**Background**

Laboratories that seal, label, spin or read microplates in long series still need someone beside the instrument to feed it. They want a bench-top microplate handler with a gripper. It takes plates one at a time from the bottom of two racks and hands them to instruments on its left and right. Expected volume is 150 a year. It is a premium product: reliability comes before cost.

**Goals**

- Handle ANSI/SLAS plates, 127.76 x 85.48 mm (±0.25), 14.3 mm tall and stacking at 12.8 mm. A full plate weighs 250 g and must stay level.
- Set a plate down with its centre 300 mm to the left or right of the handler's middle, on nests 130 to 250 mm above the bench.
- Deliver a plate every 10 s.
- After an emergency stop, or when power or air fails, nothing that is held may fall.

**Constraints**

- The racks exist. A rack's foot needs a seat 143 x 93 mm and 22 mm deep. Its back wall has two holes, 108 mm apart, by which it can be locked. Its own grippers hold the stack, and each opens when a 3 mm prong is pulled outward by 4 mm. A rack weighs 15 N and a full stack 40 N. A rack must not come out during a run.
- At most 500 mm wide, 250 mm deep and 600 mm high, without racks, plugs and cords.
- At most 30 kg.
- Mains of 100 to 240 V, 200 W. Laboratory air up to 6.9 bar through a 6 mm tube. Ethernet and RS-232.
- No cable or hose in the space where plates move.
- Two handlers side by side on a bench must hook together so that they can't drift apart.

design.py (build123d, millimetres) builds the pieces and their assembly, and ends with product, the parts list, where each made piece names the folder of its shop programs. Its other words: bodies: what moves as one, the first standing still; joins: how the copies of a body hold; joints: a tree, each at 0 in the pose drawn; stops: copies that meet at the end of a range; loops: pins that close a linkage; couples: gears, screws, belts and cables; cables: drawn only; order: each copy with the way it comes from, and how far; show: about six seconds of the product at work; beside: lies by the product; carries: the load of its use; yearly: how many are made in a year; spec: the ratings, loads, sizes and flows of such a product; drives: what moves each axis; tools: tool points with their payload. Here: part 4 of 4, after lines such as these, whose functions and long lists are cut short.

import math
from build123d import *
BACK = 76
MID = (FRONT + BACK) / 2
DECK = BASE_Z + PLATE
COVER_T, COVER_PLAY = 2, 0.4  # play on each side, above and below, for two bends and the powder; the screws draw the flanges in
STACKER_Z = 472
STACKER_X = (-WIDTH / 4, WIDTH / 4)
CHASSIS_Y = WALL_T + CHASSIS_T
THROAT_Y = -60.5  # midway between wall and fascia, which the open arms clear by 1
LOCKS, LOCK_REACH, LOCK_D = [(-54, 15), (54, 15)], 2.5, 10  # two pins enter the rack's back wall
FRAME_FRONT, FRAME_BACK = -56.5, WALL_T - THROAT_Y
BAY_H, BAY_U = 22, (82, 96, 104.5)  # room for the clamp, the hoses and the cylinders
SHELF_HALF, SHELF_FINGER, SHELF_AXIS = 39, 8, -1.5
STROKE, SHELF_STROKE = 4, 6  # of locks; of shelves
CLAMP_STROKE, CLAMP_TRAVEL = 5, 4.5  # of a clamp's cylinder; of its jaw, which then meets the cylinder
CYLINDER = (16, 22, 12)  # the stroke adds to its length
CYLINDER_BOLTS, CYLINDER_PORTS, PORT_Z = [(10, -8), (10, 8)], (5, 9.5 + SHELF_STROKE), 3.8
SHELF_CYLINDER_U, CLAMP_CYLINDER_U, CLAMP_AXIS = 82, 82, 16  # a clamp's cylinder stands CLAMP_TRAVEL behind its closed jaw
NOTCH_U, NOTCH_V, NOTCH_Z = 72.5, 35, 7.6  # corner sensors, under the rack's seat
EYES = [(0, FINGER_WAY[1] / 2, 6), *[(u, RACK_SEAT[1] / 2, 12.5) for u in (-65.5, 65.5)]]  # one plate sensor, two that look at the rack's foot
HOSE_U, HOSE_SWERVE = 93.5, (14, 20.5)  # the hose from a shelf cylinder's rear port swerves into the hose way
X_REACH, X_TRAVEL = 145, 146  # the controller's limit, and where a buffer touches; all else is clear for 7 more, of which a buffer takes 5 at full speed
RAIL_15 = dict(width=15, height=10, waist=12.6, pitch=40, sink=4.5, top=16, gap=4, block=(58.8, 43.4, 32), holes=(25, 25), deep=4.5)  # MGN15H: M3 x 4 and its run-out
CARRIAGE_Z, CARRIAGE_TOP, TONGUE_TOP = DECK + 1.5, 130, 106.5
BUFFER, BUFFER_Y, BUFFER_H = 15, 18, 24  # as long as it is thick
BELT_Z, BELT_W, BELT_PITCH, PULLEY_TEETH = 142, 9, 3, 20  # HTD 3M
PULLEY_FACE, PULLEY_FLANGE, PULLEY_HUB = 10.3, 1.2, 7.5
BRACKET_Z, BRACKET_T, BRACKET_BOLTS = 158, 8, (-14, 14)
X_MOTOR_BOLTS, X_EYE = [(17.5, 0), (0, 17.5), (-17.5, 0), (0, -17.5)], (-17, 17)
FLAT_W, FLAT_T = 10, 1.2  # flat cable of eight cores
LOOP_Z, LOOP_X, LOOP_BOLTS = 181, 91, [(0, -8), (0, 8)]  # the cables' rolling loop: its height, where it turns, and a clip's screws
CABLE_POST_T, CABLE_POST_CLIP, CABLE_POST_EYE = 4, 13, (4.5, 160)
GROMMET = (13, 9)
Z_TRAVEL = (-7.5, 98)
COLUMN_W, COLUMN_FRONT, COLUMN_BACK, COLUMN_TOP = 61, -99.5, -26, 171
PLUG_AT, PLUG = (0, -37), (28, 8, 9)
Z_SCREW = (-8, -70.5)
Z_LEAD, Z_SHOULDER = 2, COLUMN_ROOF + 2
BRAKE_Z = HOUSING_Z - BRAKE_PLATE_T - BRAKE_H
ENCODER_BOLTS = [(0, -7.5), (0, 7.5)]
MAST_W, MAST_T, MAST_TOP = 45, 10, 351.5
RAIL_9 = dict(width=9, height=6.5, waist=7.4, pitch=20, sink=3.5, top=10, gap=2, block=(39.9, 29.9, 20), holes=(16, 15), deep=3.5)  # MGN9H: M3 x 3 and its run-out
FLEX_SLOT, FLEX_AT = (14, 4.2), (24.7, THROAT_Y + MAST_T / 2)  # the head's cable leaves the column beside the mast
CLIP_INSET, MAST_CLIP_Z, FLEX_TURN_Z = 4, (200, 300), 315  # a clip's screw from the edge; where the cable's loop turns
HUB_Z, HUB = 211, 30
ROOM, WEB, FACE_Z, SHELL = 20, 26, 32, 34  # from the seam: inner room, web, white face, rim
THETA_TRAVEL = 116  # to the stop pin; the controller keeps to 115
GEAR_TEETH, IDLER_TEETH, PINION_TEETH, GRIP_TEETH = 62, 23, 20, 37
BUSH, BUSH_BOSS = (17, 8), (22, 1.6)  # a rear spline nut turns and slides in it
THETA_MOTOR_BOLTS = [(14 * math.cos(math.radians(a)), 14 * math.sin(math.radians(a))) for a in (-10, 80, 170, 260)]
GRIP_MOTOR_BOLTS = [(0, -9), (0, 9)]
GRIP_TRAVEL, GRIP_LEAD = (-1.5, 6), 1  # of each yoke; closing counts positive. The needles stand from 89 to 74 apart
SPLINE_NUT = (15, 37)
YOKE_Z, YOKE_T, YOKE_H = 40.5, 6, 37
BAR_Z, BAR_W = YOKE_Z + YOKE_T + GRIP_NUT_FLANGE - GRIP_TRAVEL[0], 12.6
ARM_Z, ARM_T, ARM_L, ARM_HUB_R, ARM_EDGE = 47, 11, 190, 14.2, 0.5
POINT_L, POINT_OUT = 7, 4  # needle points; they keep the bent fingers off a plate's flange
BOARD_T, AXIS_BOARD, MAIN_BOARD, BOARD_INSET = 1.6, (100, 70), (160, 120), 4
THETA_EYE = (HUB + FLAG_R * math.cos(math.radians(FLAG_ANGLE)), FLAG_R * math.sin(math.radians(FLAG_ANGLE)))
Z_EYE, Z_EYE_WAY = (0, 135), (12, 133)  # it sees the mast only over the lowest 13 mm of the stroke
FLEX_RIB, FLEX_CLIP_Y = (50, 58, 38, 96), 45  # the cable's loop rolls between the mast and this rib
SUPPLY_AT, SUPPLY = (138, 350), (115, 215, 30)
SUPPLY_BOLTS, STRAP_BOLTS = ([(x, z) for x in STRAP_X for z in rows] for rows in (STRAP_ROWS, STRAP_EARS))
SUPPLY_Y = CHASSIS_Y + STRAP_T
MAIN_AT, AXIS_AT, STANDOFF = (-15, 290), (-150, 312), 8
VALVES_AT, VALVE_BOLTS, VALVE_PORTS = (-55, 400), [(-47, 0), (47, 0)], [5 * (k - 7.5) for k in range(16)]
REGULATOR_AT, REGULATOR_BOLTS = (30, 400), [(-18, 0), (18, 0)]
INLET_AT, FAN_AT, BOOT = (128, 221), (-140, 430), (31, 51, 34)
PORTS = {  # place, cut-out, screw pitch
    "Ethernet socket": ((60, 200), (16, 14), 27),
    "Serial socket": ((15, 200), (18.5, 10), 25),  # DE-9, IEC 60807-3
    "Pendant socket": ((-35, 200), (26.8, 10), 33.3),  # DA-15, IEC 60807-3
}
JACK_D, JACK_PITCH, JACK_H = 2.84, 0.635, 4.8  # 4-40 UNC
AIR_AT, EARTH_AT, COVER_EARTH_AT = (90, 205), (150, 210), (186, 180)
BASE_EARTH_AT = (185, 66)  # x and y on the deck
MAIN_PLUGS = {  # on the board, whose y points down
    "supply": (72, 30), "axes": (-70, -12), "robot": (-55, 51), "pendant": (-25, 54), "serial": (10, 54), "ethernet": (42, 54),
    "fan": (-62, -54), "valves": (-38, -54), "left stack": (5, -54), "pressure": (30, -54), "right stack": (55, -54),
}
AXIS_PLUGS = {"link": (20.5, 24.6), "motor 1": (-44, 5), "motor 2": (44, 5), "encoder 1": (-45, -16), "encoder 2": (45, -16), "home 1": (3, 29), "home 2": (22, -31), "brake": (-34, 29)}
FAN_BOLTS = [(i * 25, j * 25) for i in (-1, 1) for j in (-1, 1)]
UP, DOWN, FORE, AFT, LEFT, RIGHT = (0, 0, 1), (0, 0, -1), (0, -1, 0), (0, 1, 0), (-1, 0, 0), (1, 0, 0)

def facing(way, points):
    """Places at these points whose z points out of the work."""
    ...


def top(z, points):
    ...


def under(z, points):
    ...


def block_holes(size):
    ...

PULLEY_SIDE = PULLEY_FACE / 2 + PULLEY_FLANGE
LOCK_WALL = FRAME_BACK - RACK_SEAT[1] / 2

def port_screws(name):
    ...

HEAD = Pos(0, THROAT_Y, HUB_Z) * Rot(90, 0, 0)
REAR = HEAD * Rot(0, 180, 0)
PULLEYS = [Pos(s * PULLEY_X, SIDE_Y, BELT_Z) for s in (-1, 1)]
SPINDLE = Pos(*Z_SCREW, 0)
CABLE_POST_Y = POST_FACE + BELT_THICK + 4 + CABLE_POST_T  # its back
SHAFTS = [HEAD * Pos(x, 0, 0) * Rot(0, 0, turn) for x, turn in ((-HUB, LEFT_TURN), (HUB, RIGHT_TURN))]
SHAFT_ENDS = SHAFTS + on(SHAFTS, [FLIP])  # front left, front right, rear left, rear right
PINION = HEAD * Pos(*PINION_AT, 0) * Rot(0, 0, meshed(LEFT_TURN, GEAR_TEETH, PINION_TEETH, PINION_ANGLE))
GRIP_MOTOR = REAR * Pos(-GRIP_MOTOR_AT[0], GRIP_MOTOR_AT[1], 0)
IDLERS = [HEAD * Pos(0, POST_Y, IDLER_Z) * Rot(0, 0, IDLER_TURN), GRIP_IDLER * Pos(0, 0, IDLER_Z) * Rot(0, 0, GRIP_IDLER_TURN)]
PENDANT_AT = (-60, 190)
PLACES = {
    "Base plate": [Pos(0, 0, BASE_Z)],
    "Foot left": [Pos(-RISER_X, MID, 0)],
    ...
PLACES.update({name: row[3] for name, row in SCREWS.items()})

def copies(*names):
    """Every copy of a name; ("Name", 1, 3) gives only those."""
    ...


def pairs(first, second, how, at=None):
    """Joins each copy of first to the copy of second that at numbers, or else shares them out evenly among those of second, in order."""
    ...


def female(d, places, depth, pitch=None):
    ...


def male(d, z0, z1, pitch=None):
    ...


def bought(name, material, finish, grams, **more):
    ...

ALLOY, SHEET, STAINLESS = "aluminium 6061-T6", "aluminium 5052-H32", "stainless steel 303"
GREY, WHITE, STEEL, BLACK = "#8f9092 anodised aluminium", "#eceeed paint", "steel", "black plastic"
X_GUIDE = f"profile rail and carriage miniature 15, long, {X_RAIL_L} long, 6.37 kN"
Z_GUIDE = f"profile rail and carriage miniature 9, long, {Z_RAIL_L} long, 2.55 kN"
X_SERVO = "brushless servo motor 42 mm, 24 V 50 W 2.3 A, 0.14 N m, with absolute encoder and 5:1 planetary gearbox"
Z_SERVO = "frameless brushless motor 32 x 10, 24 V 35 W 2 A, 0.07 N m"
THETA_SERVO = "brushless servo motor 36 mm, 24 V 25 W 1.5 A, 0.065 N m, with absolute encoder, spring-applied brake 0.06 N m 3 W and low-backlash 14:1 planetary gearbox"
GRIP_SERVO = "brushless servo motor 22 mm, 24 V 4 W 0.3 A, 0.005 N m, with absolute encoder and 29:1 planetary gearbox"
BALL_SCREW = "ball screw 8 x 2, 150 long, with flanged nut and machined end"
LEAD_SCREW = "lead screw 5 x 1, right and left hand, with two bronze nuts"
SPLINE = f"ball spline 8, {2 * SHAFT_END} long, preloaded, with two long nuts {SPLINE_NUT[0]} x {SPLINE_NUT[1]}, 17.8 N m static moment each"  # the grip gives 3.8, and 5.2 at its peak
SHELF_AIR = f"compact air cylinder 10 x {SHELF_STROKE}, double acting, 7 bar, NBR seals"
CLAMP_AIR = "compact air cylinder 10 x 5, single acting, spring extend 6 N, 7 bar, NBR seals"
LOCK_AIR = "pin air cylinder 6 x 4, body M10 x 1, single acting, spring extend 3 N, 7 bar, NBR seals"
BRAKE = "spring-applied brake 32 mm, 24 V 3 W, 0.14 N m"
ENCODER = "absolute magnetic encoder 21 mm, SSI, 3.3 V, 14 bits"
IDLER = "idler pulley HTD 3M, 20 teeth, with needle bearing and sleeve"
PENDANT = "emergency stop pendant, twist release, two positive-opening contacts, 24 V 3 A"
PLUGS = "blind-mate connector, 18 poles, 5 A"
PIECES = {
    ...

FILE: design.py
    "Grip point": bought(f"needle-point set screw M3 x {POINT_L}, 60 degrees, hardened", "stainless steel 420", STEEL, 0.3, threads=male(3, 0, 2.6 - POINT_L)),
    "Circlip": bought("shaft circlip DIN 471 5 x 0.6, groove 4.8 x 0.7", "spring steel", "blackened steel", 0.1, flexible=True),
    "Snap ring": bought("flat snap ring for shafts SW 20, groove 19.2 x 1.3", "spring steel", "blackened steel", 1.1, flexible=True),
    "Theta bush": bought(f"wrapped plain bush ISO 3547 {SPLINE_NUT[0]} x {BUSH[0]} x {BUSH[1]}, steel with a PTFE lining", "mild steel S235", STEEL, 3),
    "Theta shaft": bought(SPLINE, "bearing steel 100Cr6", STEEL, 41),
    "Spline nut": bought(SPLINE, "bearing steel 100Cr6", STEEL, 27),
    "Ball nut screw": bought("shoulder screw 4 x 6, M3, 12.9", "alloy steel 12.9", "blackened steel", 1.7, threads=male(3, -1.5, -7)),
    "Rotor key": bought("parallel key DIN 6885 A 2 x 2 x 8", "steel C45", STEEL, 0.3),
    "X rail": bought(X_GUIDE, "stainless steel 420", STEEL, 400),
    "X block": bought(X_GUIDE, "stainless steel 420", STEEL, 92, threads=female(3, top(RAIL_15["top"], block_holes(RAIL_15)), RAIL_15["deep"])),
    "Z rail": bought(Z_GUIDE, "stainless steel 420", STEEL, 56),
    "Z block": bought(Z_GUIDE, "stainless steel 420", STEEL, 26, threads=female(3, top(RAIL_9["top"], block_holes(RAIL_9)), RAIL_9["deep"])),
    "X motor": bought(X_SERVO, "steel C45", "black paint", 620, threads=female(3, top(0, X_MOTOR_BOLTS), 7.2)),
    "X motor shaft": bought(X_SERVO, "steel C45", STEEL, 20),
    "X pulley": bought("toothed pulley HTD 3M, 20 teeth, 9 wide, bore 8", ALLOY, "aluminium", 11, threads=female(4, facing(RIGHT, [(8, 0, PULLEY_SIDE + PULLEY_HUB / 2)]), 4)),
    "X idler": bought(IDLER, ALLOY, "aluminium", 9),
    "X idler sleeve": bought(IDLER, "steel C45", STEEL, 12),
    "X belt": bought("toothed belt HTD 786-3M-9", "rubber CR", "black rubber", 18, flexible=True),
    "X buffer": bought(f"rubber buffer {BUFFER} x {BUFFER} with a steel stud M4 x 10", "rubber NR", "black rubber", 6, threads=male(4, 0, -10)),
    "Loop clip": bought(f"screw-on clamp for flat cables, {FLAT_W} wide", "PA6", BLACK, 1),
    "Mast clip": bought(f"screw-on edge clip for a flat cable, {FLAT_W} wide", "PA6", BLACK, 0.3),
    "Belt clamp": bought("belt clamp plate HTD 3M, 9 wide", ALLOY, "aluminium", 7),
    "Ball screw": bought(BALL_SCREW, "bearing steel 100Cr6", STEEL, 68, threads=male(6, -25, -30, 0.75)),
    "Ball nut": bought(BALL_SCREW, "bearing steel 100Cr6", STEEL, 25),
    "Z stator": bought(Z_SERVO, "electrical steel M270-35A", "copper", 42),
    "Z rotor": bought(Z_SERVO, "steel C45", "nickel", 10),
    "Z brake": bought(BRAKE, "steel C45", "blackened steel", 70, threads=female(2, under(0, ENCODER_BOLTS), 3.8)),
    "Z brake hub": bought(BRAKE, "steel C45", STEEL, 6),
    "Z encoder": bought(ENCODER, "PBT-GF30", BLACK, 4),
    "Z encoder magnet": bought(ENCODER, "steel C45", "nickel", 0.6),
    "Carriage socket": bought(PLUGS + ", socket", "PBT-GF30", BLACK, 3),
    "Column plug": bought(PLUGS + ", plug", "PBT-GF30", BLACK, 3),
    "Theta motor": bought(THETA_SERVO, "steel C45", "black paint", 250, threads=female(3, top(0, THETA_MOTOR_BOLTS), 7.2)),
    "Theta motor shaft": bought(THETA_SERVO, "steel C45", STEEL, 7),
    "Grip motor": bought(GRIP_SERVO, "steel C45", "black paint", 62, threads=female(2.5, top(0, GRIP_MOTOR_BOLTS), 6)),
    "Grip motor shaft": bought(GRIP_SERVO, "steel C45", STEEL, 5),
    "Grip screw": bought(LEAD_SCREW, STAINLESS, STEEL, 15, threads=female(2.5, top(BAR_Z + 4, [(0, 0)]), 7)),
    "Grip nut front": bought(LEAD_SCREW, "phosphor bronze", "bronze", 3),
    "Grip nut rear": bought(LEAD_SCREW, "phosphor bronze", "bronze", 3),
    "Shelf cylinder": bought(SHELF_AIR, ALLOY, "aluminium", 13, threads=female(3, under(-CYLINDER[2] / 2, CYLINDER_BOLTS), CYLINDER[2])),
    "Shelf rod": bought(SHELF_AIR, STAINLESS, STEEL, 3, threads=male(3, 0, -5.5)),
    "Clamp cylinder": bought(CLAMP_AIR, ALLOY, "aluminium", 13),
    "Clamp rod": bought(CLAMP_AIR, STAINLESS, STEEL, 3, threads=male(3, 0, -5.5)),

    "Lock cylinder": bought(LOCK_AIR, "brass C360", "nickel", 11, threads=male(LOCK_D, 0, 0.5 - LOCK_WALL)),
    "Lock pin": bought(LOCK_AIR, STAINLESS, STEEL, 1),
    "Notch sensor": bought("reflective infrared sensor 13 x 6 x 6, 5 V 20 mA, open collector", "PC", BLACK, 1),
    "Stack sensor": bought("reflective infrared barrel sensor 4 x 12, 5 V 20 mA, open collector", STAINLESS, STEEL, 1),
    "Home sensor": bought("reflective infrared barrel sensor 4 x 12, range 20 mm, 10 to 30 V 15 mA, NPN open collector", STAINLESS, STEEL, 1),
    "Theta sensor": bought("inductive proximity switch 4 x 12, flush, range 0.8 mm, 10 to 30 V 10 mA, NPN open collector", STAINLESS, STEEL, 1),
    "Standoff": bought(f"hexagon standoff M3 x {STANDOFF}, male and female", "brass C360", "nickel", 1.6, threads=male(3, 0, -6) + female(3, top(STANDOFF, [(0, 0)]), 6)),
    "Power supply": bought("enclosed power supply 100-240 V to 24 V 8.8 A 200 W, with mains terminal cover and cord grip", SHEET, "aluminium", 660, threads=female(4, under(0, SUPPLY_BOLTS), 5.5)),
    "Valve manifold": bought("manifold with four 3/2 and two bistable 5/2 solenoid valves, 24 V 1 W a coil, 7 bar", ALLOY, "aluminium", 250),
    "Regulator": bought("air regulator with pressure sensor, 7 bar, 5 V", "PBT-GF30", "grey plastic", 90),
    "Cable bush": bought("oval cable bush 14 x 4 x 8, nylon", "PA6", BLACK, 0.2),
    "Grommet": bought(f"oval rubber grommet for a hole {GROMMET[0]} x {GROMMET[1]} in {CABLE_POST_T} mm plate", "rubber NBR", "black rubber", 0.4),
    "Earth washer": bought("serrated lock washer DIN 6798 A 4.3", "spring steel", "zinc steel", 0.2),
    "Earth lug": bought("ring terminal M4 for the earth wire", "copper", "tin", 0.4),
    "Fan": bought("fan 60 x 25, 24 V 2 W", "PBT-GF30", BLACK, 55, threads=female(4, under(0, FAN_BOLTS), 12)),
    "Mains inlet": bought("mains inlet IEC 60320 C14 with switch and 5 A fuse, 250 V", "PA6 V0", BLACK, 35),
    "Inlet boot": bought("insulating boot for a switched mains inlet", "PVC", BLACK, 12),
    "Mains plug": bought("mains cord connector IEC 60320 C13, 250 V 10 A", "PVC", BLACK, 35),
    "Ethernet socket": bought("panel socket RJ45 with transformers and M3 inserts", "PBT-GF30", BLACK, 10, threads=female(3, top(0, port_screws("Ethernet socket")), 5)),
    "Serial socket": bought("panel socket D-sub 9 with 4-40 inserts, RS-232", "PBT-GF30", BLACK, 8, threads=female(JACK_D, top(0, port_screws("Serial socket")), 5, JACK_PITCH)),
    "Pendant socket": bought("panel socket D-sub 15 with 4-40 inserts, pendant", "PBT-GF30", BLACK, 10, threads=female(JACK_D, top(0, port_screws("Pendant socket")), 5, JACK_PITCH)),
    "Jack post": bought("D-sub jack post 4-40 UNC", "brass C360", "nickel", 1, threads=male(JACK_D, 0, -6.4, JACK_PITCH) + female(JACK_D, top(JACK_H, [(0, 0)]), 4, JACK_PITCH)),
    "Pendant plug": bought("cable plug D-sub 15 with two 4-40 locking screws", "PVC", BLACK, 25, threads=[{**hole, "male": True} for hole in female(JACK_D, top(0, port_screws("Pendant socket")), 3.2, JACK_PITCH)]),
    "Air inlet": bought("bulkhead push-in union M12 x 1 for 6 mm tube, 10 bar", "brass C360", "nickel", 24, threads=male(12, 0, -20, 1)),
    "Air inlet nut": bought("lock nut M12 x 1", "brass C360", "nickel", 5, threads=female(12, top(4, [(0, 0)]), 4, 1)),
    "Stop pendant": bought(PENDANT, "PC", "#e2b714 plastic", 130),
    "Stop button": bought(PENDANT, "PC", "#c0281e plastic", 15),
}

CORNERS = ["front left", "front right", "rear left", "rear right"]
ARM_COPIES = ["Arm left-1", "Arm right-1", "Arm right-2", "Arm left-2"]


def shaft_body(k):
    return copies(*[(name, k) for name in ("Theta shaft", "Theta gear", "Gear pin", "Guard disc", "Gear bearing inner", "Snap ring")], ("Disc screw", 2 * k - 1, 2 * k))


BODIES = {
    "frame": copies("Base plate"),
    "x pulley": copies("X motor shaft", "X pulley", "X pulley screw"),
    "x idler": copies("X idler"),
    "carriage": copies(
        "Carriage", "X block", "X block screw", "Belt post", "Belt post screw", "Belt clamp", "Belt clamp screw", "Carriage socket", "Column dowel", "Column screw",
        "Cable post", "Grommet", ("Loop clip", 2), ("Loop clip screw", 3, 4), ("Mast clip", 1, 2), ("Mast clip screw", 1, 2),
        "Column", "Column plug", "Cable bush", "Z bumper", "Mast", "Mast dowel", "Mast screw", "Z rail", "Z rail screw", "Z stop screw", "Z motor housing", "Housing screw",
        "Z bearing outer", "Z stator", "Brake plate", "Brake plate screw", "Z brake", "Brake screw", "Z encoder", "Encoder screw",
    ),
    "z screw": copies("Ball screw", "Z bearing inner", "Z rotor", "Rotor hub", "Rotor key", "Rotor nut", "Z brake hub", "Z encoder magnet"),
    "head": copies(
        "Front shell", "Rear shell", "Shell dowel", "Shell screw", "Front face", "Rear face", "Face screw", "Z block", "Z block screw", "Ball nut", "Ball nut screw",
        "Nut bracket", "Nut bracket screw", "Post", "Post washer", "Post screw", "Theta bush", "Theta motor", "Theta motor screw", "Grip motor", "Grip motor screw", "Grip rear bearing outer",
        "Grip front bearing outer", "Centre bar", "Bar screw", ("Axis board", 2), "Head board screw", ("Home sensor", 2), "Theta sensor",
        "Gear bearing outer", "Idler bearing inner", ("Mast clip", 3), ("Mast clip screw", 3),
    ),
    "left shaft": shaft_body(1) + copies("Stop pin"),
    "right shaft": shaft_body(2),
    "idler gear": copies(("Idler gear", 1), ("Idler bearing outer", 1)),
    "grip idler": copies(("Idler gear", 2), ("Idler bearing outer", 2)),
    "pinion": copies("Theta motor shaft", "Theta pinion", "Pinion screw"),
    "grip screw": copies("Grip screw", "Grip rear bearing inner", "Grip front bearing inner", "Grip end screw", ("Grip gear", 1), ("Grip pin", 1), ("Circlip", 1)),
    "grip rotor": copies("Grip motor shaft", ("Grip gear", 2), ("Grip pin", 2), ("Circlip", 2)),
    "front yoke": copies(("Yoke", 1), "Grip nut front", ("Grip nut screw", 1), ("Yoke bearing outer", 1, 2)),
    "rear yoke": copies(("Yoke", 2), "Grip nut rear", ("Grip nut screw", 2), ("Yoke bearing outer", 3, 4)),
    **{f"{corner} arm": [ARM_COPIES[k - 1], *copies(("Spline nut", k), ("Yoke bearing inner", k), ("Grip point", k), ("Pinch screw", k))] for k, corner in enumerate(CORNERS, 1)},
    **{f"shelf {k}": copies(("Shelf", k), ("Shelf rod", k)) for k in range(1, 5)},
    **{f"clamp {k}": copies(("Clamp jaw", k), ("Clamp rod", k)) for k in range(1, 5)},
    **{f"lock {k}": copies(("Lock pin", k)) for k in range(1, 5)},
}

JOINS = [
    *pairs("Side dowel", "Base plate", "press"),
    *pairs("Column dowel", "Carriage", "press"),
    *pairs("Mast dowel", "Mast", "press"),
    *pairs("Shell dowel", "Rear shell", "press"),
    *pairs("Frame dowel", "Stacker frame", "press"),
    *[[f"Post-{k}", seat, "press"] for k, seat in enumerate(("Front shell-1", "Front shell-1", "Rear shell-1"), 1)],
    *pairs("Z bearing outer", "Z motor housing", "press"),
    *pairs("Grip rear bearing outer", "Rear shell", "press"),
    *pairs("Grip front bearing outer", "Centre bar", "press"),
    *pairs("Yoke bearing outer", "Yoke", "press"),
    *pairs("Gear bearing outer", "Front shell", "press"),
    *pairs("Theta bush", "Rear shell", "press"),
    *pairs("Idler bearing outer", "Idler gear", "press"),
    # These inner rings slide on and are set with retaining compound, so that no press force passes through the balls.
    # No bond lies between the shells or over a screw: theta gears, grip gears and idlers come off by a snap ring, a circlip or a screw
    *pairs("Grip rear bearing inner", "Grip screw", "glue"),
    *pairs("Yoke bearing inner", "Spline nut", "glue"),
    *pairs("Theta gear", "Theta shaft", "glue"),
    *pairs("Gear pin", "Theta gear", "press"),
    ["Stop pin-1", "Theta gear-1", "press"],
    *[[arm_copy, f"Spline nut-{k}", "clamp"] for k, arm_copy in enumerate(ARM_COPIES, 1)],
    ["Grip pin-1", "Grip screw-1", "press"],
    ["Grip pin-2", "Grip motor shaft-1", "press"],
    ["Z brake hub-1", "Ball screw-1", "glue"],
    ["Z encoder magnet-1", "Ball screw-1", "glue"],
    ["Z stator-1", "Z motor housing-1", "glue"],
    ["Z rotor-1", "Rotor hub-1", "glue"],
    ["Theta pinion-1", "Theta motor shaft-1", "glue"],  # retaining compound, beside the set screw on the flat
    *[[f"Grip point-{k}", arm_copy, "glue"] for k, arm_copy in enumerate(ARM_COPIES, 1)],  # threadlocker, once the points are set
    ["Rotor nut-1", "Ball screw-1", "glue"],  # threadlocker
    ["Cable bush-1", "Column-1", "glue"],
    ["Z bumper-1", "Column-1", "glue"],
    ["Column plug-1", "Column-1", "glue"],
    ["Carriage socket-1", "Carriage-1", "glue"],
    *pairs("Stack sensor", "Stacker frame", "glue"),
    *[[f"Home sensor-{k}", seat, "glue"] for k, seat in enumerate(("Motor bracket-1", "Front shell-1"), 1)],
    ["Theta sensor-1", "Front shell-1", "glue"],
    ["Mains plug-1", "Mains inlet-1", "press"],  # it holds by its sprung contacts, and comes out by hand
    ["Inlet boot-1", "Mains inlet-1", "press"],
]


def joint(name, kind, parent, child, place, axis, travel=None, **more):
    return {"name": name, "type": kind, "on": parent, "moves": child, "at": list(place.position), "axis": list(axis), **({"range": list(travel)} if travel else {}), **more}


JOINTS = [
    joint("x", "slide", "frame", "carriage", Pos(0, MID, DECK), RIGHT, (-X_TRAVEL, X_TRAVEL)),
    joint("z", "slide", "carriage", "head", HEAD, UP, Z_TRAVEL, after={"x": STACKER_X[1]}),  # upright fingers rise fully only under a throat
    joint("theta", "hinge", "head", "left shaft", SHAFTS[0], FORE, (-THETA_TRAVEL, THETA_TRAVEL)),
    joint("grip", "slide", "head", "front yoke", HEAD * Pos(0, 0, YOKE_Z), AFT, GRIP_TRAVEL),
    joint("x pulley", "hinge", "frame", "x pulley", PULLEYS[0], UP),
    joint("x idler", "hinge", "frame", "x idler", PULLEYS[1], UP),
    joint("z screw", "hinge", "carriage", "z screw", SPINDLE * Pos(0, 0, Z_SHOULDER), UP),
    joint("pinion", "hinge", "head", "pinion", PINION, FORE),
    joint("idler gear", "hinge", "head", "idler gear", IDLERS[0], FORE),
    joint("right shaft", "hinge", "head", "right shaft", SHAFTS[1], FORE),
    joint("grip screw", "hinge", "head", "grip screw", HEAD, FORE),
    joint("grip idler", "hinge", "head", "grip idler", IDLERS[1], FORE),
    joint("grip rotor", "hinge", "head", "grip rotor", GRIP_MOTOR, FORE),
    joint("rear yoke", "slide", "head", "rear yoke", REAR * Pos(0, 0, YOKE_Z), FORE, GRIP_TRAVEL),
    *[joint(f"{corner} arm", "slide", f"{corner.split()[1]} shaft", f"{corner} arm", end * Pos(0, 0, ARM_Z), AFT if "front" in corner else FORE, GRIP_TRAVEL) for corner, end in zip(CORNERS, SHAFT_ENDS)],
    # One valve moves both shelves of a stacker, one both clamps and one both locks; each has its own joint here
    *[joint(f"shelf {k}", "slide", "frame", f"shelf {k}", place, RIGHT if k % 2 else LEFT, (0, SHELF_STROKE)) for k, place in enumerate(PLACES["Shelf rod"], 1)],
    *[joint(f"clamp {k}", "slide", "frame", f"clamp {k}", place, LEFT if k % 2 else RIGHT, (0, CLAMP_TRAVEL)) for k, place in enumerate(PLACES["Clamp rod"], 1)],
    *[joint(f"lock {k}", "slide", "frame", f"lock {k}", place, AFT, (0, STROKE)) for k, place in enumerate(PLACES["Lock pin"], 1)],
]

STOPS = [
    {"joint": "x", "at": -X_TRAVEL, "between": ["Carriage-1", "X buffer-1"]},
    {"joint": "x", "at": X_TRAVEL, "between": ["Carriage-1", "X buffer-2"]},
    {"joint": "z", "at": Z_TRAVEL[0], "between": ["Rear shell-1", "Z bumper-1"]},
    {"joint": "z", "at": Z_TRAVEL[1], "between": ["Nut bracket-1", "Z stop screw-1"]},
    *[{"joint": "theta", "at": s * THETA_TRAVEL, "between": ["Stop pin-1", "Front shell-1"]} for s in (-1, 1)],
    {"joint": "grip", "at": GRIP_TRAVEL[0], "between": ["Grip nut front-1", "Centre bar-1"]},
    {"joint": "grip", "at": GRIP_TRAVEL[1], "between": ["Spline nut-1", "Theta gear-1"]},
    *[{"joint": f"shelf {k}", "at": at, "between": [f"Shelf rod-{k}", f"Shelf cylinder-{k}"]} for k in range(1, 5) for at in (0, SHELF_STROKE)],
    *[{"joint": f"clamp {k}", "at": at, "between": [f"Clamp {part}-{k}", f"Clamp cylinder-{k}"]} for k in range(1, 5) for at, part in ((0, "rod"), (CLAMP_TRAVEL, "jaw"))],
    *[{"joint": f"lock {k}", "at": at, "between": [f"Lock pin-{k}", f"Lock cylinder-{k}"]} for k in range(1, 5) for at in (0, STROKE)],
]

COUPLES = [
    {"follows": "x pulley", "drive": "x", "ratio": 360 / (PULLEY_TEETH * BELT_PITCH), "between": ["X pulley-1", "Belt clamp-1"], "belt": "X belt-1"},
    {"follows": "x idler", "drive": "x pulley", "ratio": 1, "between": ["X idler-1", "X pulley-1"], "belt": "X belt-1"},
    {"follows": "z screw", "drive": "z", "ratio": -360 / Z_LEAD, "between": ["Ball screw-1", "Ball nut-1"], "unit": True},
    {"follows": "pinion", "drive": "theta", "ratio": -GEAR_TEETH / PINION_TEETH, "between": ["Theta pinion-1", "Theta gear-1"]},
    {"follows": "idler gear", "drive": "theta", "ratio": -GEAR_TEETH / IDLER_TEETH, "between": ["Idler gear-1", "Theta gear-1"]},
    {"follows": "right shaft", "drive": "idler gear", "ratio": -IDLER_TEETH / GEAR_TEETH, "between": ["Theta gear-2", "Idler gear-1"]},
    {"follows": "grip screw", "drive": "grip", "ratio": 360 / GRIP_LEAD, "between": ["Grip screw-1", "Grip nut front-1"], "unit": True},
    {"follows": "rear yoke", "drive": "grip screw", "ratio": GRIP_LEAD / 360, "between": ["Grip nut rear-1", "Grip screw-1"], "unit": True},
    {"follows": "grip idler", "drive": "grip screw", "ratio": -GRIP_TEETH / IDLER_TEETH, "between": ["Idler gear-2", "Grip gear-1"]},
    {"follows": "grip rotor", "drive": "grip idler", "ratio": -IDLER_TEETH / GRIP_TEETH, "between": ["Grip gear-2", "Idler gear-2"]},
]

LOOPS = [{"between": [f"{corner} arm", f"{corner.split()[0]} yoke"], "at": list((end * Pos(0, 0, YOKE_Z + 2.5)).position), "axis": list(FORE)} for corner, end in zip(CORNERS, SHAFT_ENDS)]

DRIVES = [
    {"joint": "x", "by": ["X motor-1", "X motor shaft-1"], "rated": 60, "peak": 120, "speed": 500},
    {"joint": "z", "by": ["Z stator-1", "Z rotor-1"], "rated": 190, "peak": 400, "speed": 150, "brake": True},
    {"joint": "theta", "by": ["Theta motor-1", "Theta motor shaft-1"], "rated": 2.2, "peak": 5, "speed": 180, "brake": True},
    {"joint": "grip", "by": ["Grip motor-1", "Grip motor shaft-1"], "rated": 80, "peak": 110, "speed": 4},
    *[{"joint": f"{part.lower()} {k}", "by": [f"{part} cylinder-{k}", f"{part} rod-{k}"], "rated": 35, "peak": 35, "speed": 40} for part in ("Shelf", "Clamp") for k in range(1, 5)],  # by air, less seals and spring
    *[{"joint": f"lock {k}", "by": [f"Lock cylinder-{k}", f"Lock pin-{k}"], "rated": 9, "peak": 9, "speed": 40} for k in range(1, 5)],
]


def put(way, travel, *names):
    """One step: these copies, or an "@group", come from this way."""
    return {"put": list(names) if names[0][0] == "@" else copies(*names), "from": list(way), "travel": travel}


def steer(path, *names):
    return {"put": list(names) if names[0][0] == "@" else copies(*names), "path": [list(move) for move in path]}


def first(*names):
    return {"put": copies(*names)}


def group(name, *steps):
    return {"group": name, "steps": list(steps)}


def axial(name, k, travel):
    """A copy that comes along its own z, as a screw does."""
    place = PLACES[name][k - 1]
    return put([round(c, 4) for c in place.z_axis.direction], travel, (name, k))


def bearing(way, travel, name, k):
    return put(way, travel, (f"{name} outer", k), (f"{name} inner", k))


def yoke_steps(k, side, out, into):
    """The yoke slides onto its splines with the lead screw free in its bore; then the nut is screwed in behind it, centred on the head, and locked."""
    ends = (2 * k - 1, 2 * k)
    return [
        group(f"{side} yoke", first(("Yoke", k)), *[bearing(into, 15, "Yoke bearing", end) for end in ends], put(into, 40, ("Spline nut", *ends))),
        put(out, 45, f"@{side} yoke"),
        {**put(out, 20, f"Grip nut {side}"), "lead": GRIP_LEAD if side == "front" else -GRIP_LEAD, "at": list(HEAD.position)},
        put(UP, 20, ("Grip nut screw", k)),
    ]


def idler_steps(k, out):
    return [group(f"idler {k}", first(("Idler gear", k)), bearing(out, 15, "Idler bearing", k)), put(out, 15, f"@idler {k}")]


def shaft_steps(k):
    pins = [axial("Gear pin", k, 20), *[put(AFT, 15, "Stop pin")] * (k == 1)]
    return [group(f"shaft {k}", first(("Theta gear", k)), put(AFT, 90, ("Theta shaft", k)), *pins), put(FORE, 100, f"@shaft {k}"), put(AFT, 90, ("Snap ring", k))]


def arm_steps(k):
    name, number = ARM_COPIES[k - 1].split("-")
    out = FORE if k < 3 else AFT
    return [group(f"arm {k}", first((name, int(number))), put(out, 10, ("Grip point", k)), axial("Pinch screw", k, 25)), put(out, 20, f"@arm {k}")]


def flank_steps(k):
    inward, two = RIGHT if k % 2 else LEFT, (2 * k - 1, 2 * k)
    return [
        put(AFT, 25, ("Lock cylinder", k), ("Lock pin", k)),
        put(AFT, 20, ("Frame dowel", k)),
        put(DOWN, 30, ("Notch sensor", *two)),
        put(DOWN, 35, ("Notch sensor screw", *two)),
        group(f"clamp {k}", first(("Clamp cylinder", k), ("Clamp rod", k)), put(inward, 10, ("Clamp jaw", k))),
        put(DOWN, 30, f"@clamp {k}"),
        put(DOWN, 35, ("Clamp cylinder screw", *two)),
        group(f"shelf {k}", first(("Shelf cylinder", k), ("Shelf rod", k)), put(inward, 25, ("Shelf", k))),
        group(f"shelf block {k}", first(("Shelf housing", k)), put(UP, 15, f"@shelf {k}"), put(DOWN, 15, ("Shelf cylinder screw", *two))),
        put(DOWN, 10, ("Shelf cover", k)),
        put(DOWN, 15, ("Shelf cover screw", k)),
        put(DOWN, 20, f"@shelf block {k}"),
        put(DOWN, 20, ("Shelf housing screw", *two)),
    ]


ROBOT_STEPS = [
    first("Column"), put(DOWN, 15, "Column plug"), put(UP, 15, "Z bumper", "Cable bush"),
    group("mast", first("Mast"), put(DOWN, 15, "Mast dowel")), put(UP, 15, "@mast"), put(DOWN, 55, "Mast screw"), put(FORE, 15, ("Mast clip", 1, 2)), put(FORE, 15, ("Mast clip screw", 1, 2)),
    put(AFT, 15, "Z rail"), put(AFT, 20, "Z rail screw"), put(UP, 150, "Z block"),
    group("z motor", first("Z motor housing"), bearing(UP, 20, "Z bearing", 1), bearing(UP, 20, "Z bearing", 2), put(DOWN, 25, "Z stator")),
    put(DOWN, 40, "@z motor"), put(UP, 20, "Housing screw"),
    group("ball screw", first("Ball screw", "Ball nut"), put(UP, 130, "Nut bracket"), put(DOWN, 90, "Ball nut screw")),
    put(UP, 245, "@ball screw"), put(FORE, 30, "Z stop screw"),
    steer([(3, 0, 0), (0, 0, -50)], "Rotor key"),
    group("rotor", first("Rotor hub"), put(DOWN, 15, "Z rotor")),
    put(DOWN, 50, "@rotor"), put(DOWN, 35, "Rotor nut"), put(DOWN, 30, "Brake plate"), put(DOWN, 20, "Brake plate screw"),
    put(DOWN, 25, "Z brake", "Z brake hub"), put(DOWN, 25, "Brake screw"), put(DOWN, 15, "Z encoder", "Z encoder magnet"), put(DOWN, 15, "Encoder screw"),
    group("grip motor", first("Grip motor", "Grip motor shaft"), axial("Grip pin", 2, 15)),
    group(
        "rear half", first("Rear shell"), put(FORE, 15, "Shell dowel"), put(AFT, 20, "Theta bush"), bearing(FORE, 35, "Grip rear bearing", 1),
        put(FORE, 35, ("Post", 3)), put(FORE, 40, "@grip motor"), put(AFT, 20, "Grip motor screw"),
    ),
    put(AFT, 70, "@rear half"), put(AFT, 20, "Z block screw"), put(AFT, 15, ("Grip gear", 2)), put(AFT, 15, ("Circlip", 2)),
    *idler_steps(2, AFT), put(AFT, 10, "Post washer"), put(AFT, 15, "Post screw"), put(FORE, 15, ("Mast clip", 3)), put(FORE, 15, ("Mast clip screw", 3)),
    group("theta motor", first("Theta motor", "Theta motor shaft"), put(FORE, 15, "Theta pinion"), axial("Pinion screw", 1, 20)),
    group(
        "front half", first("Front shell"), bearing(FORE, 20, "Gear bearing", 1), bearing(FORE, 20, "Gear bearing", 2), put(AFT, 35, ("Post", 1, 2)), put(FORE, 25, ("Home sensor", 2), "Theta sensor"),
        put(AFT, 40, "@theta motor"), put(FORE, 20, "Theta motor screw"), *shaft_steps(1), *shaft_steps(2), *idler_steps(1, FORE),
    ),
    # The front half goes on and comes off whole, with its shafts: the nut bracket's screws pass through the gears
    put(FORE, 100, "@front half"), put(FORE, 45, "Shell screw"), put(FORE, 30, "Nut bracket screw"), put(FORE, 30, "Guard disc"), put(FORE, 25, "Disc screw"),
    group("lead screw", first("Grip screw"), axial("Grip pin", 1, 15), put(AFT, 30, ("Grip gear", 1)), put(AFT, 30, ("Circlip", 1))),
    put(AFT, 110, "@lead screw"),
    put(FORE, 15, ("Axis board", 2)), put(FORE, 15, "Head board screw"),
    put(FORE, 30, "Front face"), put(FORE, 15, ("Face screw", 1, 2, 3, 4)), put(AFT, 30, "Rear face"), put(AFT, 15, ("Face screw", 5, 6, 7, 8)),
    *yoke_steps(1, "front", FORE, AFT), *yoke_steps(2, "rear", AFT, FORE),
    group("centre bar", first("Centre bar"), bearing(AFT, 25, "Grip front bearing", 1)),
    put(FORE, 30, "@centre bar"), put(FORE, 40, "Bar screw"), put(FORE, 15, "Grip end screw"),
    *[step for k in range(1, 5) for step in arm_steps(k)],
]

ORDER = [
    first("Base plate"), put(DOWN, 20, "Riser"), put(UP, 30, "Riser screw"), put(UP, 10, ("Earth washer", 3)), put(UP, 10, ("Earth lug", 3)), put(UP, 15, ("Earth screw", 2)),
    put(UP, 20, "X rail"), put(UP, 25, "X rail screw"), put(RIGHT, 250, "X block"), put(UP, 15, "X stop"), put(UP, 20, "X stop screw"), axial("X buffer", 1, 15), axial("X buffer", 2, 15),
    put(UP, 40, "Carriage"), put(UP, 30, "X block screw"), put(UP, 15, "Column dowel"), put(UP, 15, "Carriage socket"), put(UP, 15, "Belt post"), put(UP, 35, "Belt post screw"),
    put(UP, 15, "Side dowel"), put(UP, 15, "Side plate"), put(DOWN, 25, "Side screw"),
    group("x drive", first("Motor bracket"), put(UP, 35, "X motor", "X motor shaft"), put(DOWN, 35, "X motor screw"), put(DOWN, 25, "X pulley"), axial("X pulley screw", 1, 20), put(UP, 15, ("Home sensor", 1))),
    put(AFT, 60, "@x drive"), put(LEFT, 20, ("Bracket screw", 1, 2)),
    group("x idler", first("X idler", "X idler sleeve"), put(DOWN, 45, "Idler screw"), put(UP, 20, "Idler bracket"), put(UP, 15, "Idler washer"), put(UP, 15, "Idler nut")),
    put(AFT, 60, "@x idler"), put(RIGHT, 20, ("Bracket screw", 3, 4)),
    {"put": ["X belt-1"], "in_place": "threaded"},  # a closed belt, slipped over the flanges with the idler slack
    steer([(0, 4, 0), (0, 0, 40)], "Belt clamp"), put(UP, 40, "Cable post"), put(AFT, 15, "Grommet"), put(AFT, 35, "Belt clamp screw"), put(AFT, 15, ("Loop clip", 2)), put(AFT, 15, ("Loop clip screw", 3, 4)),
    put(FORE, 15, "Chassis plate"), put(FORE, 25, "Chassis screw"), steer([(0, 2, 0), (-30, 0, 0), (0, 60, 0)], ("Loop clip", 1)), put(AFT, 15, ("Loop clip screw", 1, 2)),
    steer([(0, -10, 0), (0, 0, 60)], "Wall panel"), put(FORE, 15, "Upper strip"), put(FORE, 15, "Wall screw"),
    group("robot", *ROBOT_STEPS), put(UP, 50, "@robot"), put(DOWN, 70, "Column screw"), put(UP, 20, "Fascia"), put(DOWN, 20, "Fascia screw"),
    put(DOWN, 20, "Foot left", "Foot right"), put(DOWN, 30, "Foot screw"), put(FORE, 25, "Docking screw"),  # the feet cover the screws under the base
    put(FORE, 15, ("Corbel", 1, 3)), put(FORE, 15, ("Corbel", 2, 4)), put(AFT, 25, "Corbel screw"),
    *[group(f"stacker {k}", first(("Stacker frame", k)), put(AFT, 25, ("Stack sensor", 3 * k - 2, 3 * k - 1, 3 * k)), *flank_steps(2 * k - 1), *flank_steps(2 * k)) for k in (1, 2)],
    put(FORE, 30, "@stacker 1"), put(FORE, 30, "@stacker 2"), put(AFT, 30, "Frame screw"),
    group("supply", first("Power supply"), put(FORE, 10, "Supply strap"), put(FORE, 15, "Supply screw")), put(AFT, 70, "@supply"), put(AFT, 60, "Strap screw"),
    put(AFT, 15, "Standoff"), put(AFT, 60, "Controller board", ("Axis board", 1)), put(AFT, 15, "Board screw"), put(AFT, 65, "Valve manifold", "Regulator"), put(AFT, 60, "Air unit screw"),
    put(AFT, 10, ("Earth washer", 1)), put(AFT, 10, ("Earth lug", 1)), put(AFT, 15, ("Earth screw", 1)),
    put(UP, 15, "Top beam"), put(UP, 25, "Beam screw"), put(UP, 20, ("Stacker cap", 1)), put(UP, 20, ("Stacker cap", 2)), put(UP, 25, "Cap small screw", "Cap large screw", "Cap top screw"),
    group(
        "rear cover", first("Rear cover"), put(FORE, 30, "Fan"), put(AFT, 15, "Fan screw"), put(AFT, 30, "Mains inlet"), put(AFT, 15, "Inlet screw"), put(FORE, 30, "Inlet nut"), put(FORE, 30, "Inlet boot"),
        put(FORE, 15, *PORTS), put(AFT, 15, "Socket screw", "Jack post"), put(AFT, 25, "Air inlet"), put(FORE, 25, "Air inlet nut"),
        put(AFT, 15, "Earth stud"), put(FORE, 15, ("Earth washer", 2)), put(FORE, 15, ("Earth lug", 2)), put(FORE, 15, "Earth nut"),
    ),
    put(AFT, 85, "@rear cover"), put(LEFT, 15, ("Cover screw", 1, 2, 3)), put(RIGHT, 15, ("Cover screw", 4, 5, 6)),
    put(AFT, 25, "Mains plug", "Pendant plug"), put(UP, 20, "Stop pendant", "Stop button"),
]


def route(body, d, *corners):
    """Points and directions along a line through these corners, each rounded to a little over three diameters."""
    points = [Vector(corner) for corner in corners]
    ways = [(b - a).normalized() for a, b in zip(points, points[1:])]
    through = [(points[0], ways[0])]
    for corner, before, after in zip(points[1:], ways, ways[1:]):
        reach = 3.3 * d * math.tan(math.radians(before.get_angle(after) / 2))
        through += [(corner - before * reach, before), (corner + after * reach, after)]
    through.append((points[-1], ways[-1]))
    return [[body, [round(c, 2) for c in point], [round(c, 3) for c in way]] for point, way in through]


def cable(d, colour, *stretches):
    """Each stretch is a body and the corners of the cable's way on it."""
    return {"d": d, "finish": f"{colour} plastic", "through": [point for body, *corners in stretches for point in route(body, d, *corners)]}


def lead(board, at, rise, aside=0):
    """A plug on a board, and the corner that its cable rises to."""
    return [tuple((board * Pos(at[0] + aside, at[1], BOARD_T + z)).position) for z in (0, rise)]


def main_lead(name, rise=20, aside=0):
    return lead(PLACES["Controller board"][0], MAIN_PLUGS[name], rise, aside)


def axis_lead(k, name, rise=20, aside=0):
    return lead(PLACES["Axis board"][k - 1], AXIS_PLUGS[name], rise, aside)


def in_head(*points):
    return [tuple((HEAD * Pos(*point)).position) for point in points]


def terminal(k, y):
    """The way down into a terminal of the power supply."""
    return [(SUPPLY_AT[0] + 9.5 * k, level, SUPPLY_AT[1] - SUPPLY[1] / 2 + 8) for level in (y, SUPPLY_Y + 16)]


def port_wire(plug, name):
    """From the controller to a rear socket, in a loop like the mains wires'."""
    (x, z), start = PORTS[name][0], main_lead(plug, 22)
    return ("frame", *start, (*start[1][:2], 300), (x, 66, 300), (x, 66, 250), (x, 44, 222), (x, 44, z), (x, BACK - COVER_T - 18, z))


def fan_wire(side):
    """From the controller to the fan on the rear cover, in a loop too."""
    start, x, low = main_lead("fan", 40, side), FAN_AT[0] + 20 - side, 290 - side
    return ("frame", *start, (*start[1][:2], low), (x, start[1][1], low), (x, start[1][1], FAN_AT[1] - 30))


def housing_cables():
    (x, z), (lug_x, lug_z), boot_y, on_plate = INLET_AT, EARTH_AT, BACK - BOOT[2], CHASSIS_Y + 1.9
    motor = lambda way: [*way, (*way[1][:2], BRACKET_Z + BRACKET_T + 100)]
    eye, (pendant_x, pendant_z) = PLACES["Home sensor"][0].position, PORTS["Pendant socket"][0]
    grip = (SUPPLY_AT[0] + 21, SUPPLY_Y + SUPPLY[2] + 8.5, SUPPLY_AT[1] - SUPPLY[1] / 2 + 21)
    return [
        cable(7, "black", ("frame", (x, BACK + 47, z - 13.5), (x, 155, z - 13.5), (259, 150, 149), (335, 170, 96), (392, 165, 48), (396, 118, 3.5), (425, 88, 3.5), (470, 78, 3.5))),
        # Live, neutral and earth run in one sheath from the boot to the cord grip, in a loop that lets the rear cover be drawn off
        cable(6, "black", ("frame", (x + 13.5, boot_y + 6, z), (199, boot_y + 6, z), (199, grip[1], 330), (*grip[:2], 330), grip)),
        # The main earth wire has a longer loop still, tied to the back of the supply: it is the last to come taut
        cable(2.5, "green", (
            "frame", (x + 4, BACK - 24, z - 11), (x + 4, 30, z - 11), (106, 30, z - 11), (106, 64, z - 11), (106, 64, 310), (88, 64, 310), (88, 64, z + 5),
            (88, on_plate, z + 5), (110, on_plate, lug_z), (lug_x - 4.5, on_plate, lug_z),
        )),
        cable(2.5, "green", ("frame", (x + 8, BACK - 24, z - 16), (x + 8, 30, z - 16), (COVER_EARTH_AT[0], 30, z - 16), (COVER_EARTH_AT[0], BACK - 3.9, z - 16), (COVER_EARTH_AT[0], BACK - 3.9, COVER_EARTH_AT[1] + 4.5))),
        cable(2.5, "green", ("frame", (lug_x + 4.5, on_plate, lug_z), (170, on_plate, lug_z), (170, BASE_EARTH_AT[1], lug_z), (170, BASE_EARTH_AT[1], DECK + 1.9), (BASE_EARTH_AT[0] - 4.5, BASE_EARTH_AT[1], DECK + 1.9))),
        cable(2.5, "green", ("frame", *terminal(-1, 39)[::-1], (lug_x, 39, lug_z + 16), (lug_x, on_plate, lug_z + 16), (lug_x, on_plate, lug_z + 4.5))),
        cable(2.5, "red", ("frame", *main_lead("supply", 30, 2.5), *terminal(-4, 50))),
        cable(2.5, "black", ("frame", *main_lead("supply", 34, -2.5), *terminal(-2, 54))),
        cable(4, "grey", ("frame", *main_lead("axes", 22), *axis_lead(1, "link", 22)[::-1])),
        *[cable(3, "grey", port_wire(plug, f"{plug.capitalize()} socket")) for plug in ("ethernet", "serial", "pendant")],
        cable(5, "black", ("frame", (pendant_x, BACK + JACK_H + 38, pendant_z), (pendant_x, 140, pendant_z), (pendant_x, 140, 30), (PENDANT_AT[0] + 15, PENDANT_AT[1] - 34, 20))),
        cable(3, "black", ("frame", *motor(axis_lead(1, "motor 1", 18)))),
        cable(2, "grey", ("frame", *motor(axis_lead(1, "encoder 1", 28)))),
        cable(1.2, "grey", ("frame", *axis_lead(1, "home 1", 12), (-155, 28, 262), (-155, 26, 200), (eye.X, eye.Y, 190), (eye.X, eye.Y, eye.Z + 12))),
        *[cable(1.4, colour, fan_wire(s)) for colour, s in (("red", -1), ("black", 1))],
        cable(3, "grey", ("frame", *main_lead("valves"), (VALVES_AT[0] + 7, 40, VALVES_AT[1] - 24))),
        cable(2, "grey", ("frame", *main_lead("pressure", 12), (REGULATOR_AT[0], 32, 370), (REGULATOR_AT[0], 32, REGULATOR_AT[1] - 14))),
        cable(6, "blue", ("frame", (AIR_AT[0], BACK - 20, AIR_AT[1]), (AIR_AT[0], 33, AIR_AT[1]), (72, 33, 237), (72, 33, REGULATOR_AT[1]), (REGULATOR_AT[0] + 12.5, 33, REGULATOR_AT[1]))),
        cable(6, "blue", ("frame", (REGULATOR_AT[0] - 12.5, 21.5, VALVES_AT[1] + 9), (VALVES_AT[0] + 41, 21.5, VALVES_AT[1] + 9))),
    ]


def stacker_cables(k):
    """Eight hoses to six cylinders and wires to seven sensors of the left (0) or right (1) head."""
    at = lambda u, v, z: (STACKER_X[k] + u, THROAT_Y + v, STACKER_Z + z)
    high, low, mouth, eye = CLAMP_AXIS + PORT_Z, SHELF_AXIS + PORT_Z, CYLINDER[1] / 2 - 3, NOTCH_Z - 3
    found, hoses, wires = [], [], [[at(u, v + 12, z)] for u, v, z in EYES]
    for s, (u, z) in zip((-1, 1), LOCKS):
        clamp = s * (CLAMP_CYLINDER_U + CYLINDER_PORTS[0])
        hoses += [[at(u, FRAME_BACK + 7, z)], [at(clamp, mouth, high), at(clamp, 19, high), at(clamp, 35, 7.5)]]
        front, rear = (s * (SHELF_CYLINDER_U + port) for port in CYLINDER_PORTS)
        hoses += [[at(front, mouth, low), at(front, 25, low), at(front, 45, 3.2)]]
        hoses += [[at(rear, mouth, low), at(rear, HOSE_SWERVE[0], low), at(s * HOSE_U, HOSE_SWERVE[1], low), at(s * HOSE_U, 45, 3.2)]]
        wires += [[at(s * (NOTCH_U + 6.5), v, eye), at(s * (BAY_U[0] + 1.5), v, eye), at(s * (BAY_U[0] + 1.5), v + 12, z)] for v, z in ((NOTCH_V, 8), (-NOTCH_V, 6.2))]
    for n, way in enumerate(hoses):
        (x, _, z), y, port = way[-1], 22 + 3.2 * n, VALVES_AT[0] + VALVE_PORTS[8 * k + 2 * (n % 4) + n // 4]
        found.append(cable(3, "blue", ("frame", *way, (x, y, z), (port, y, z), (port, CHASSIS_Y + 9, 432), (port, CHASSIS_Y + 9, VALVES_AT[1] + 15))))
    for pin, way in enumerate(sorted(wires)):
        end, corner = main_lead(("left stack", "right stack")[k], 28 + 1.5 * pin, 2 * pin - 6)
        x, _, z = way[-1]
        found.append(cable(1.2, "grey", ("frame", *way, (x, corner[1], z), (corner[0], corner[1], z), corner, end)))
    return found

def x_loop(k, ends, core=0):
    """The k-th of three flat cables that stand on edge and roll in one level loop of R15, from the chassis plate's clip to the cable post's; core: how far off its middle.
    The turn moves half as far as the carriage: from 18 to 164, while the moving clip goes from -133 to 159."""
    near_y, far_y, z = CHASSIS_Y + (2.5 - k) * FLAT_T, CABLE_POST_Y + (k + 0.5) * FLAT_T, LOOP_Z + core
    radius, x, eye, down, floor = (far_y - near_y) / 2, CABLE_POST_EYE[0] - core, CABLE_POST_EYE[1] + (1 - k) * FLAT_T, 14 - (1 - k) * FLAT_T, CARRIAGE_Z + 1.7
    fixed = route("frame", FLAT_T, *ends, (*ends[-1][:2], 205), (ends[-1][0], near_y, 205), (ends[-1][0], near_y, z), (LOOP_X, near_y, z))
    turn = [["frame", [LOOP_X + radius, near_y + radius, z], list(AFT)], ["frame", [LOOP_X, far_y, z], list(LEFT)]]
    pin = 3 * (k - 1) - core
    moving = route(
        "carriage", FLAT_T, (CABLE_POST_CLIP + 4, far_y, z), (x, far_y, z), (x, far_y, eye), (x, down, eye), (x, down, floor),
        (pin, PLUG_AT[1], floor), (pin, PLUG_AT[1], CARRIAGE_TOP - PLUG[2]),
    )
    return {"d": FLAT_T, "finish": "grey plastic", "through": fixed + turn + moving}


def z_loop(start):
    """The head's flat cable climbs the mast's edge, rolls over in a loop of R13 and comes down the rear shell's rib.
    Between the clips lie 15 + 41 + 59 mm; at the top of the stroke they are shared as 64 + 41 + 10, at the bottom as 11 + 41 + 63."""
    up_x, down_x, y = MAST_W / 2 + FLAT_T / 2, FLEX_RIB[0] - FLAT_T / 2, FLEX_AT[1]
    radius, (plug, corner) = (down_x - up_x) / 2, axis_lead(2, "link", 4.5)
    rising = route("carriage", FLAT_T, *start, (*FLEX_AT, start[-1][2]), (*FLEX_AT, COLUMN_TOP + 6), (up_x, y, MAST_CLIP_Z[0] - 10), (up_x, y, FLEX_TURN_Z))
    crown = [["head", [up_x + radius, y, FLEX_TURN_Z + radius], list(RIGHT)]]
    low = FLEX_CLIP_Y - 8
    falling = route("head", FLAT_T, (down_x, y, FLEX_TURN_Z), (down_x, y, HUB_Z + low), *in_head((down_x, low, 17), (corner[0], low + 2, 17), (corner[0], low + 10, WEB - 4.5)), corner, plug)
    return {"d": FLAT_T, "finish": "grey plastic", "through": rising + crown + falling}


def theta_core(k):
    """Plus, minus or signal of the theta sensor, round the grip motor."""
    x, y, z = THETA_EYE[0] + k, THETA_EYE[1], 8 + k
    return ("head", *axis_lead(2, "home 1", WEB - z, 2 * k), *in_head((30, 45, z), (56, 42, z), (56, y, z), (x, y, z), (x, y, WEB - 12)))


def robot_cables():
    plug, lead_y = (PLUG_AT[1], CARRIAGE_TOP + PLUG[2]), Z_SCREW[1]
    brake = axis_lead(1, "brake", 16)
    found = [x_loop(k, end) for k, end in enumerate((main_lead("robot", 20), axis_lead(1, "motor 2", 20), axis_lead(1, "encoder 2", 23)))]
    found.append(x_loop(1, [*brake, (-140, brake[1][1], 275)], core=1.5))  # the Z brake's two cores are split off the motor's flat cable
    out = lambda x, z, side: [(x, *plug), (x, plug[0], z), (x, -48, z), (13, -48, z), (side, -54.5, z)]
    found += [
        *[cable(1.1, colour, ("carriage", *out(-2.5 + k, 144.5 + k, 24), (24, lead_y + 1.2 * k, 144.5 + k), (24, lead_y + 1.2 * k, 137), (Z_SCREW[0] + 14.2, lead_y + 1.2 * k, 137.3))) for k, colour in enumerate(("red", "yellow", "blue"), -1)],
        *[cable(0.9, colour, ("carriage", *out(k, 147 + k, 21), (21, lead_y - k, 147 + k), (17.5, lead_y - k, 137), (13, lead_y - k, 131), (13, lead_y - k, 122), (Z_SCREW[0] + 15.9, lead_y - k, 122))) for k, colour in enumerate(("red", "black"))],
        cable(1.2, "grey", ("carriage", *out(1, 149, 18.5), (18.5, lead_y + 2, 149), (17.5, lead_y + 2, 137), (13, lead_y + 2, 131), (13, lead_y + 2, BRAKE_Z - 4), (Z_SCREW[0] + 10.3, lead_y + 2, BRAKE_Z - 4))),
    ]
    found += [
        z_loop(out(2.5, 150.7, FLEX_AT[0])[:-1]),
        cable(2.5, "black", ("head", *axis_lead(2, "motor 1", 24), *in_head((-38, 41, 2)))),
        cable(1.5, "grey", ("head", *axis_lead(2, "encoder 1", 40), *in_head((-40, 42.2, -14)))),
        cable(1.2, "red", ("head", *axis_lead(2, "brake", 20), *in_head((-46, 52, 6), (-46, 52, -17), (-46, 44.3, -17)))),
        cable(1.5, "black", ("head", *axis_lead(2, "motor 2", 22), *in_head((37.1, 34.1, 4)))),
        cable(1.5, "grey", ("head", *axis_lead(2, "encoder 2", 14), *in_head((40.1, 33.6, 12)))),
        *[cable(0.8, colour, theta_core(k)) for k, colour in enumerate(("brown", "blue", "black"), -1)],
        cable(0.9, "grey", ("head", *in_head((*Z_EYE, WEB), (*Z_EYE, 30.5), (*Z_EYE_WAY, 30.5), (*Z_EYE_WAY, WEB - 14)), *axis_lead(2, "home 2", 14)[::-1])),
    ]
    return found


product = {
    "name": "Microplate handler",
    "yearly": 150,
    "pieces": PIECES,
    "bodies": BODIES,
    "joins": JOINS,
    "joints": JOINTS,
    "stops": STOPS,
    "couples": COUPLES,
    "loops": LOOPS,
    "drives": DRIVES,
    "tools": [{"on": "Arm left-1", "at": list((HEAD * Pos(0, ARM_L, 0)).position), "payload_kg": 0.25}],
    # Mains, 100 to 240 V: inlet with switch and 5 A fuse, under a boot; one sheathed cord to the power supply's covered terminals.
    # Earth wires to the supply and to lugs on chassis plate, rear cover and base plate; the supply's 0 V is earthed too.
    # 24 V, 8.8 A: power supply to the controller board. Fused branches feed its own logic (1 A), the axis boards' logic (1 A), the fan (0.5 A) and the pendant (0.5 A).
    # Motor rail, 24 V, 8 A: the same supply through two force-guided relays in series, each on its own contact of the pendant's button and read back; behind them
    # 22 ohms precharge it at 1.1 A, until a MOSFET bridges them. Fused branches of it feed the housing's axis board (6.3 A) and the head's (4 A).
    # Coil rail, 24 V, 1 A: through two more such relays on the same contacts, to both brakes and the valves. It is not joined to the motor rail, so the stop button
    # drops both brakes whatever the processors do and whatever the motors generate.
    # 5 V, 3.3 V and the bridges' 12 V: converters on each board, for processors, encoders and stacker sensors; the home sensors take 24 V. Each processor has a crystal.
    # Each motor has a DRV8312 bridge (trip at 5 A), two phase shunts by which its current is held to its own rating and peak, and an absolute encoder that commutates it.
    # X motor (2.3 A, 4.6 peak), its encoder and the X home sensor: channel 1 of the housing's axis board, by their own cables; its second home input is spare.
    # Z motor (2 A, 4 peak), brake (0.13 A) and encoder: channel 2 and the brake output of that board, by two flat cables and 9 poles of the blind-mate connector.
    # The third flat cable takes the three rails and the CAN bus to the head on 8 more poles, with two cores each for the motor rail and the return.
    # Theta motor (1.5 A, 3.4 peak) and its brake (0.13 A), grip motor (0.3 A), their encoders, the theta and Z home sensors: the head's axis board.
    # Z homes downward first, then theta toward upright, then X; the grip opens to its stop at a low current, and grips by current.
    # Fourteen stacker sensors and the pressure sensor: the controller's multiplexer. Ethernet, RS-232 and pendant: its plugs, to the rear sockets.
    # Air, 6.5 bar: inlet, regulator, manifold. Each stacker has a valve for its clamps, one for its locks and a bistable one for its shelves; eight coils of 1 W, a MOSFET each.
    # Without power or air, springs close the clamps and the locks, and the shelves stay where they are.
    "cables": housing_cables() + stacker_cables(0) + stacker_cables(1) + robot_cables(),
    "order": ORDER,
    # A full stack weighs 40 N. It hangs in its rack (15 N, an accessory that isn't drawn), stands on the shelves, or for one plate's pitch on the upright arms' points.
    "carries": [{"on": ["Stacker frame-1"], "newtons": 55}, {"on": copies(("Shelf", 3, 4)), "newtons": 40}, {"on": copies("Grip point"), "newtons": 40}],
    "beside": ["Stop pendant-1", "Stop button-1"],
    "show": [
        {"move": {"x": STACKER_X[0], "grip": GRIP_TRAVEL[0]}, "seconds": 0.5},
        {"move": {"z": 87}, "seconds": 0.7},
        {"move": {"grip": 4}, "seconds": 1.4},
        {"move": {"z": 87.5, "clamp 1": CLAMP_TRAVEL, "clamp 2": CLAMP_TRAVEL, "shelf 1": SHELF_STROKE, "shelf 2": SHELF_STROKE}, "seconds": 0.3},
        {"move": {"z": 74.7}, "seconds": 0.2},
        {"move": {"clamp 1": 0, "clamp 2": 0}, "seconds": 0.2},
        {"move": {"shelf 1": 0, "shelf 2": 0}, "seconds": 0.3},
        {"move": {"z": 10}, "seconds": 0.5},
        {"move": {"x": X_REACH, "theta": -100}, "seconds": 1},
        {"move": {"grip": GRIP_TRAVEL[0]}, "seconds": 1.4},
        {"move": {"x": 0, "z": 0, "theta": 0, "grip": 0}, "seconds": 0.8},
    ],
    "spec": {
        "grams": 25000,
        "volts": 230,
        "watts": 200,
        "flows": [{"of": "air", "bar": 6.9, "in": [AIR_AT[0], BACK + 10, AIR_AT[1]], "out": [AIR_AT[0], BACK - 18, AIR_AT[1]], "bore": 4}],
    },
}
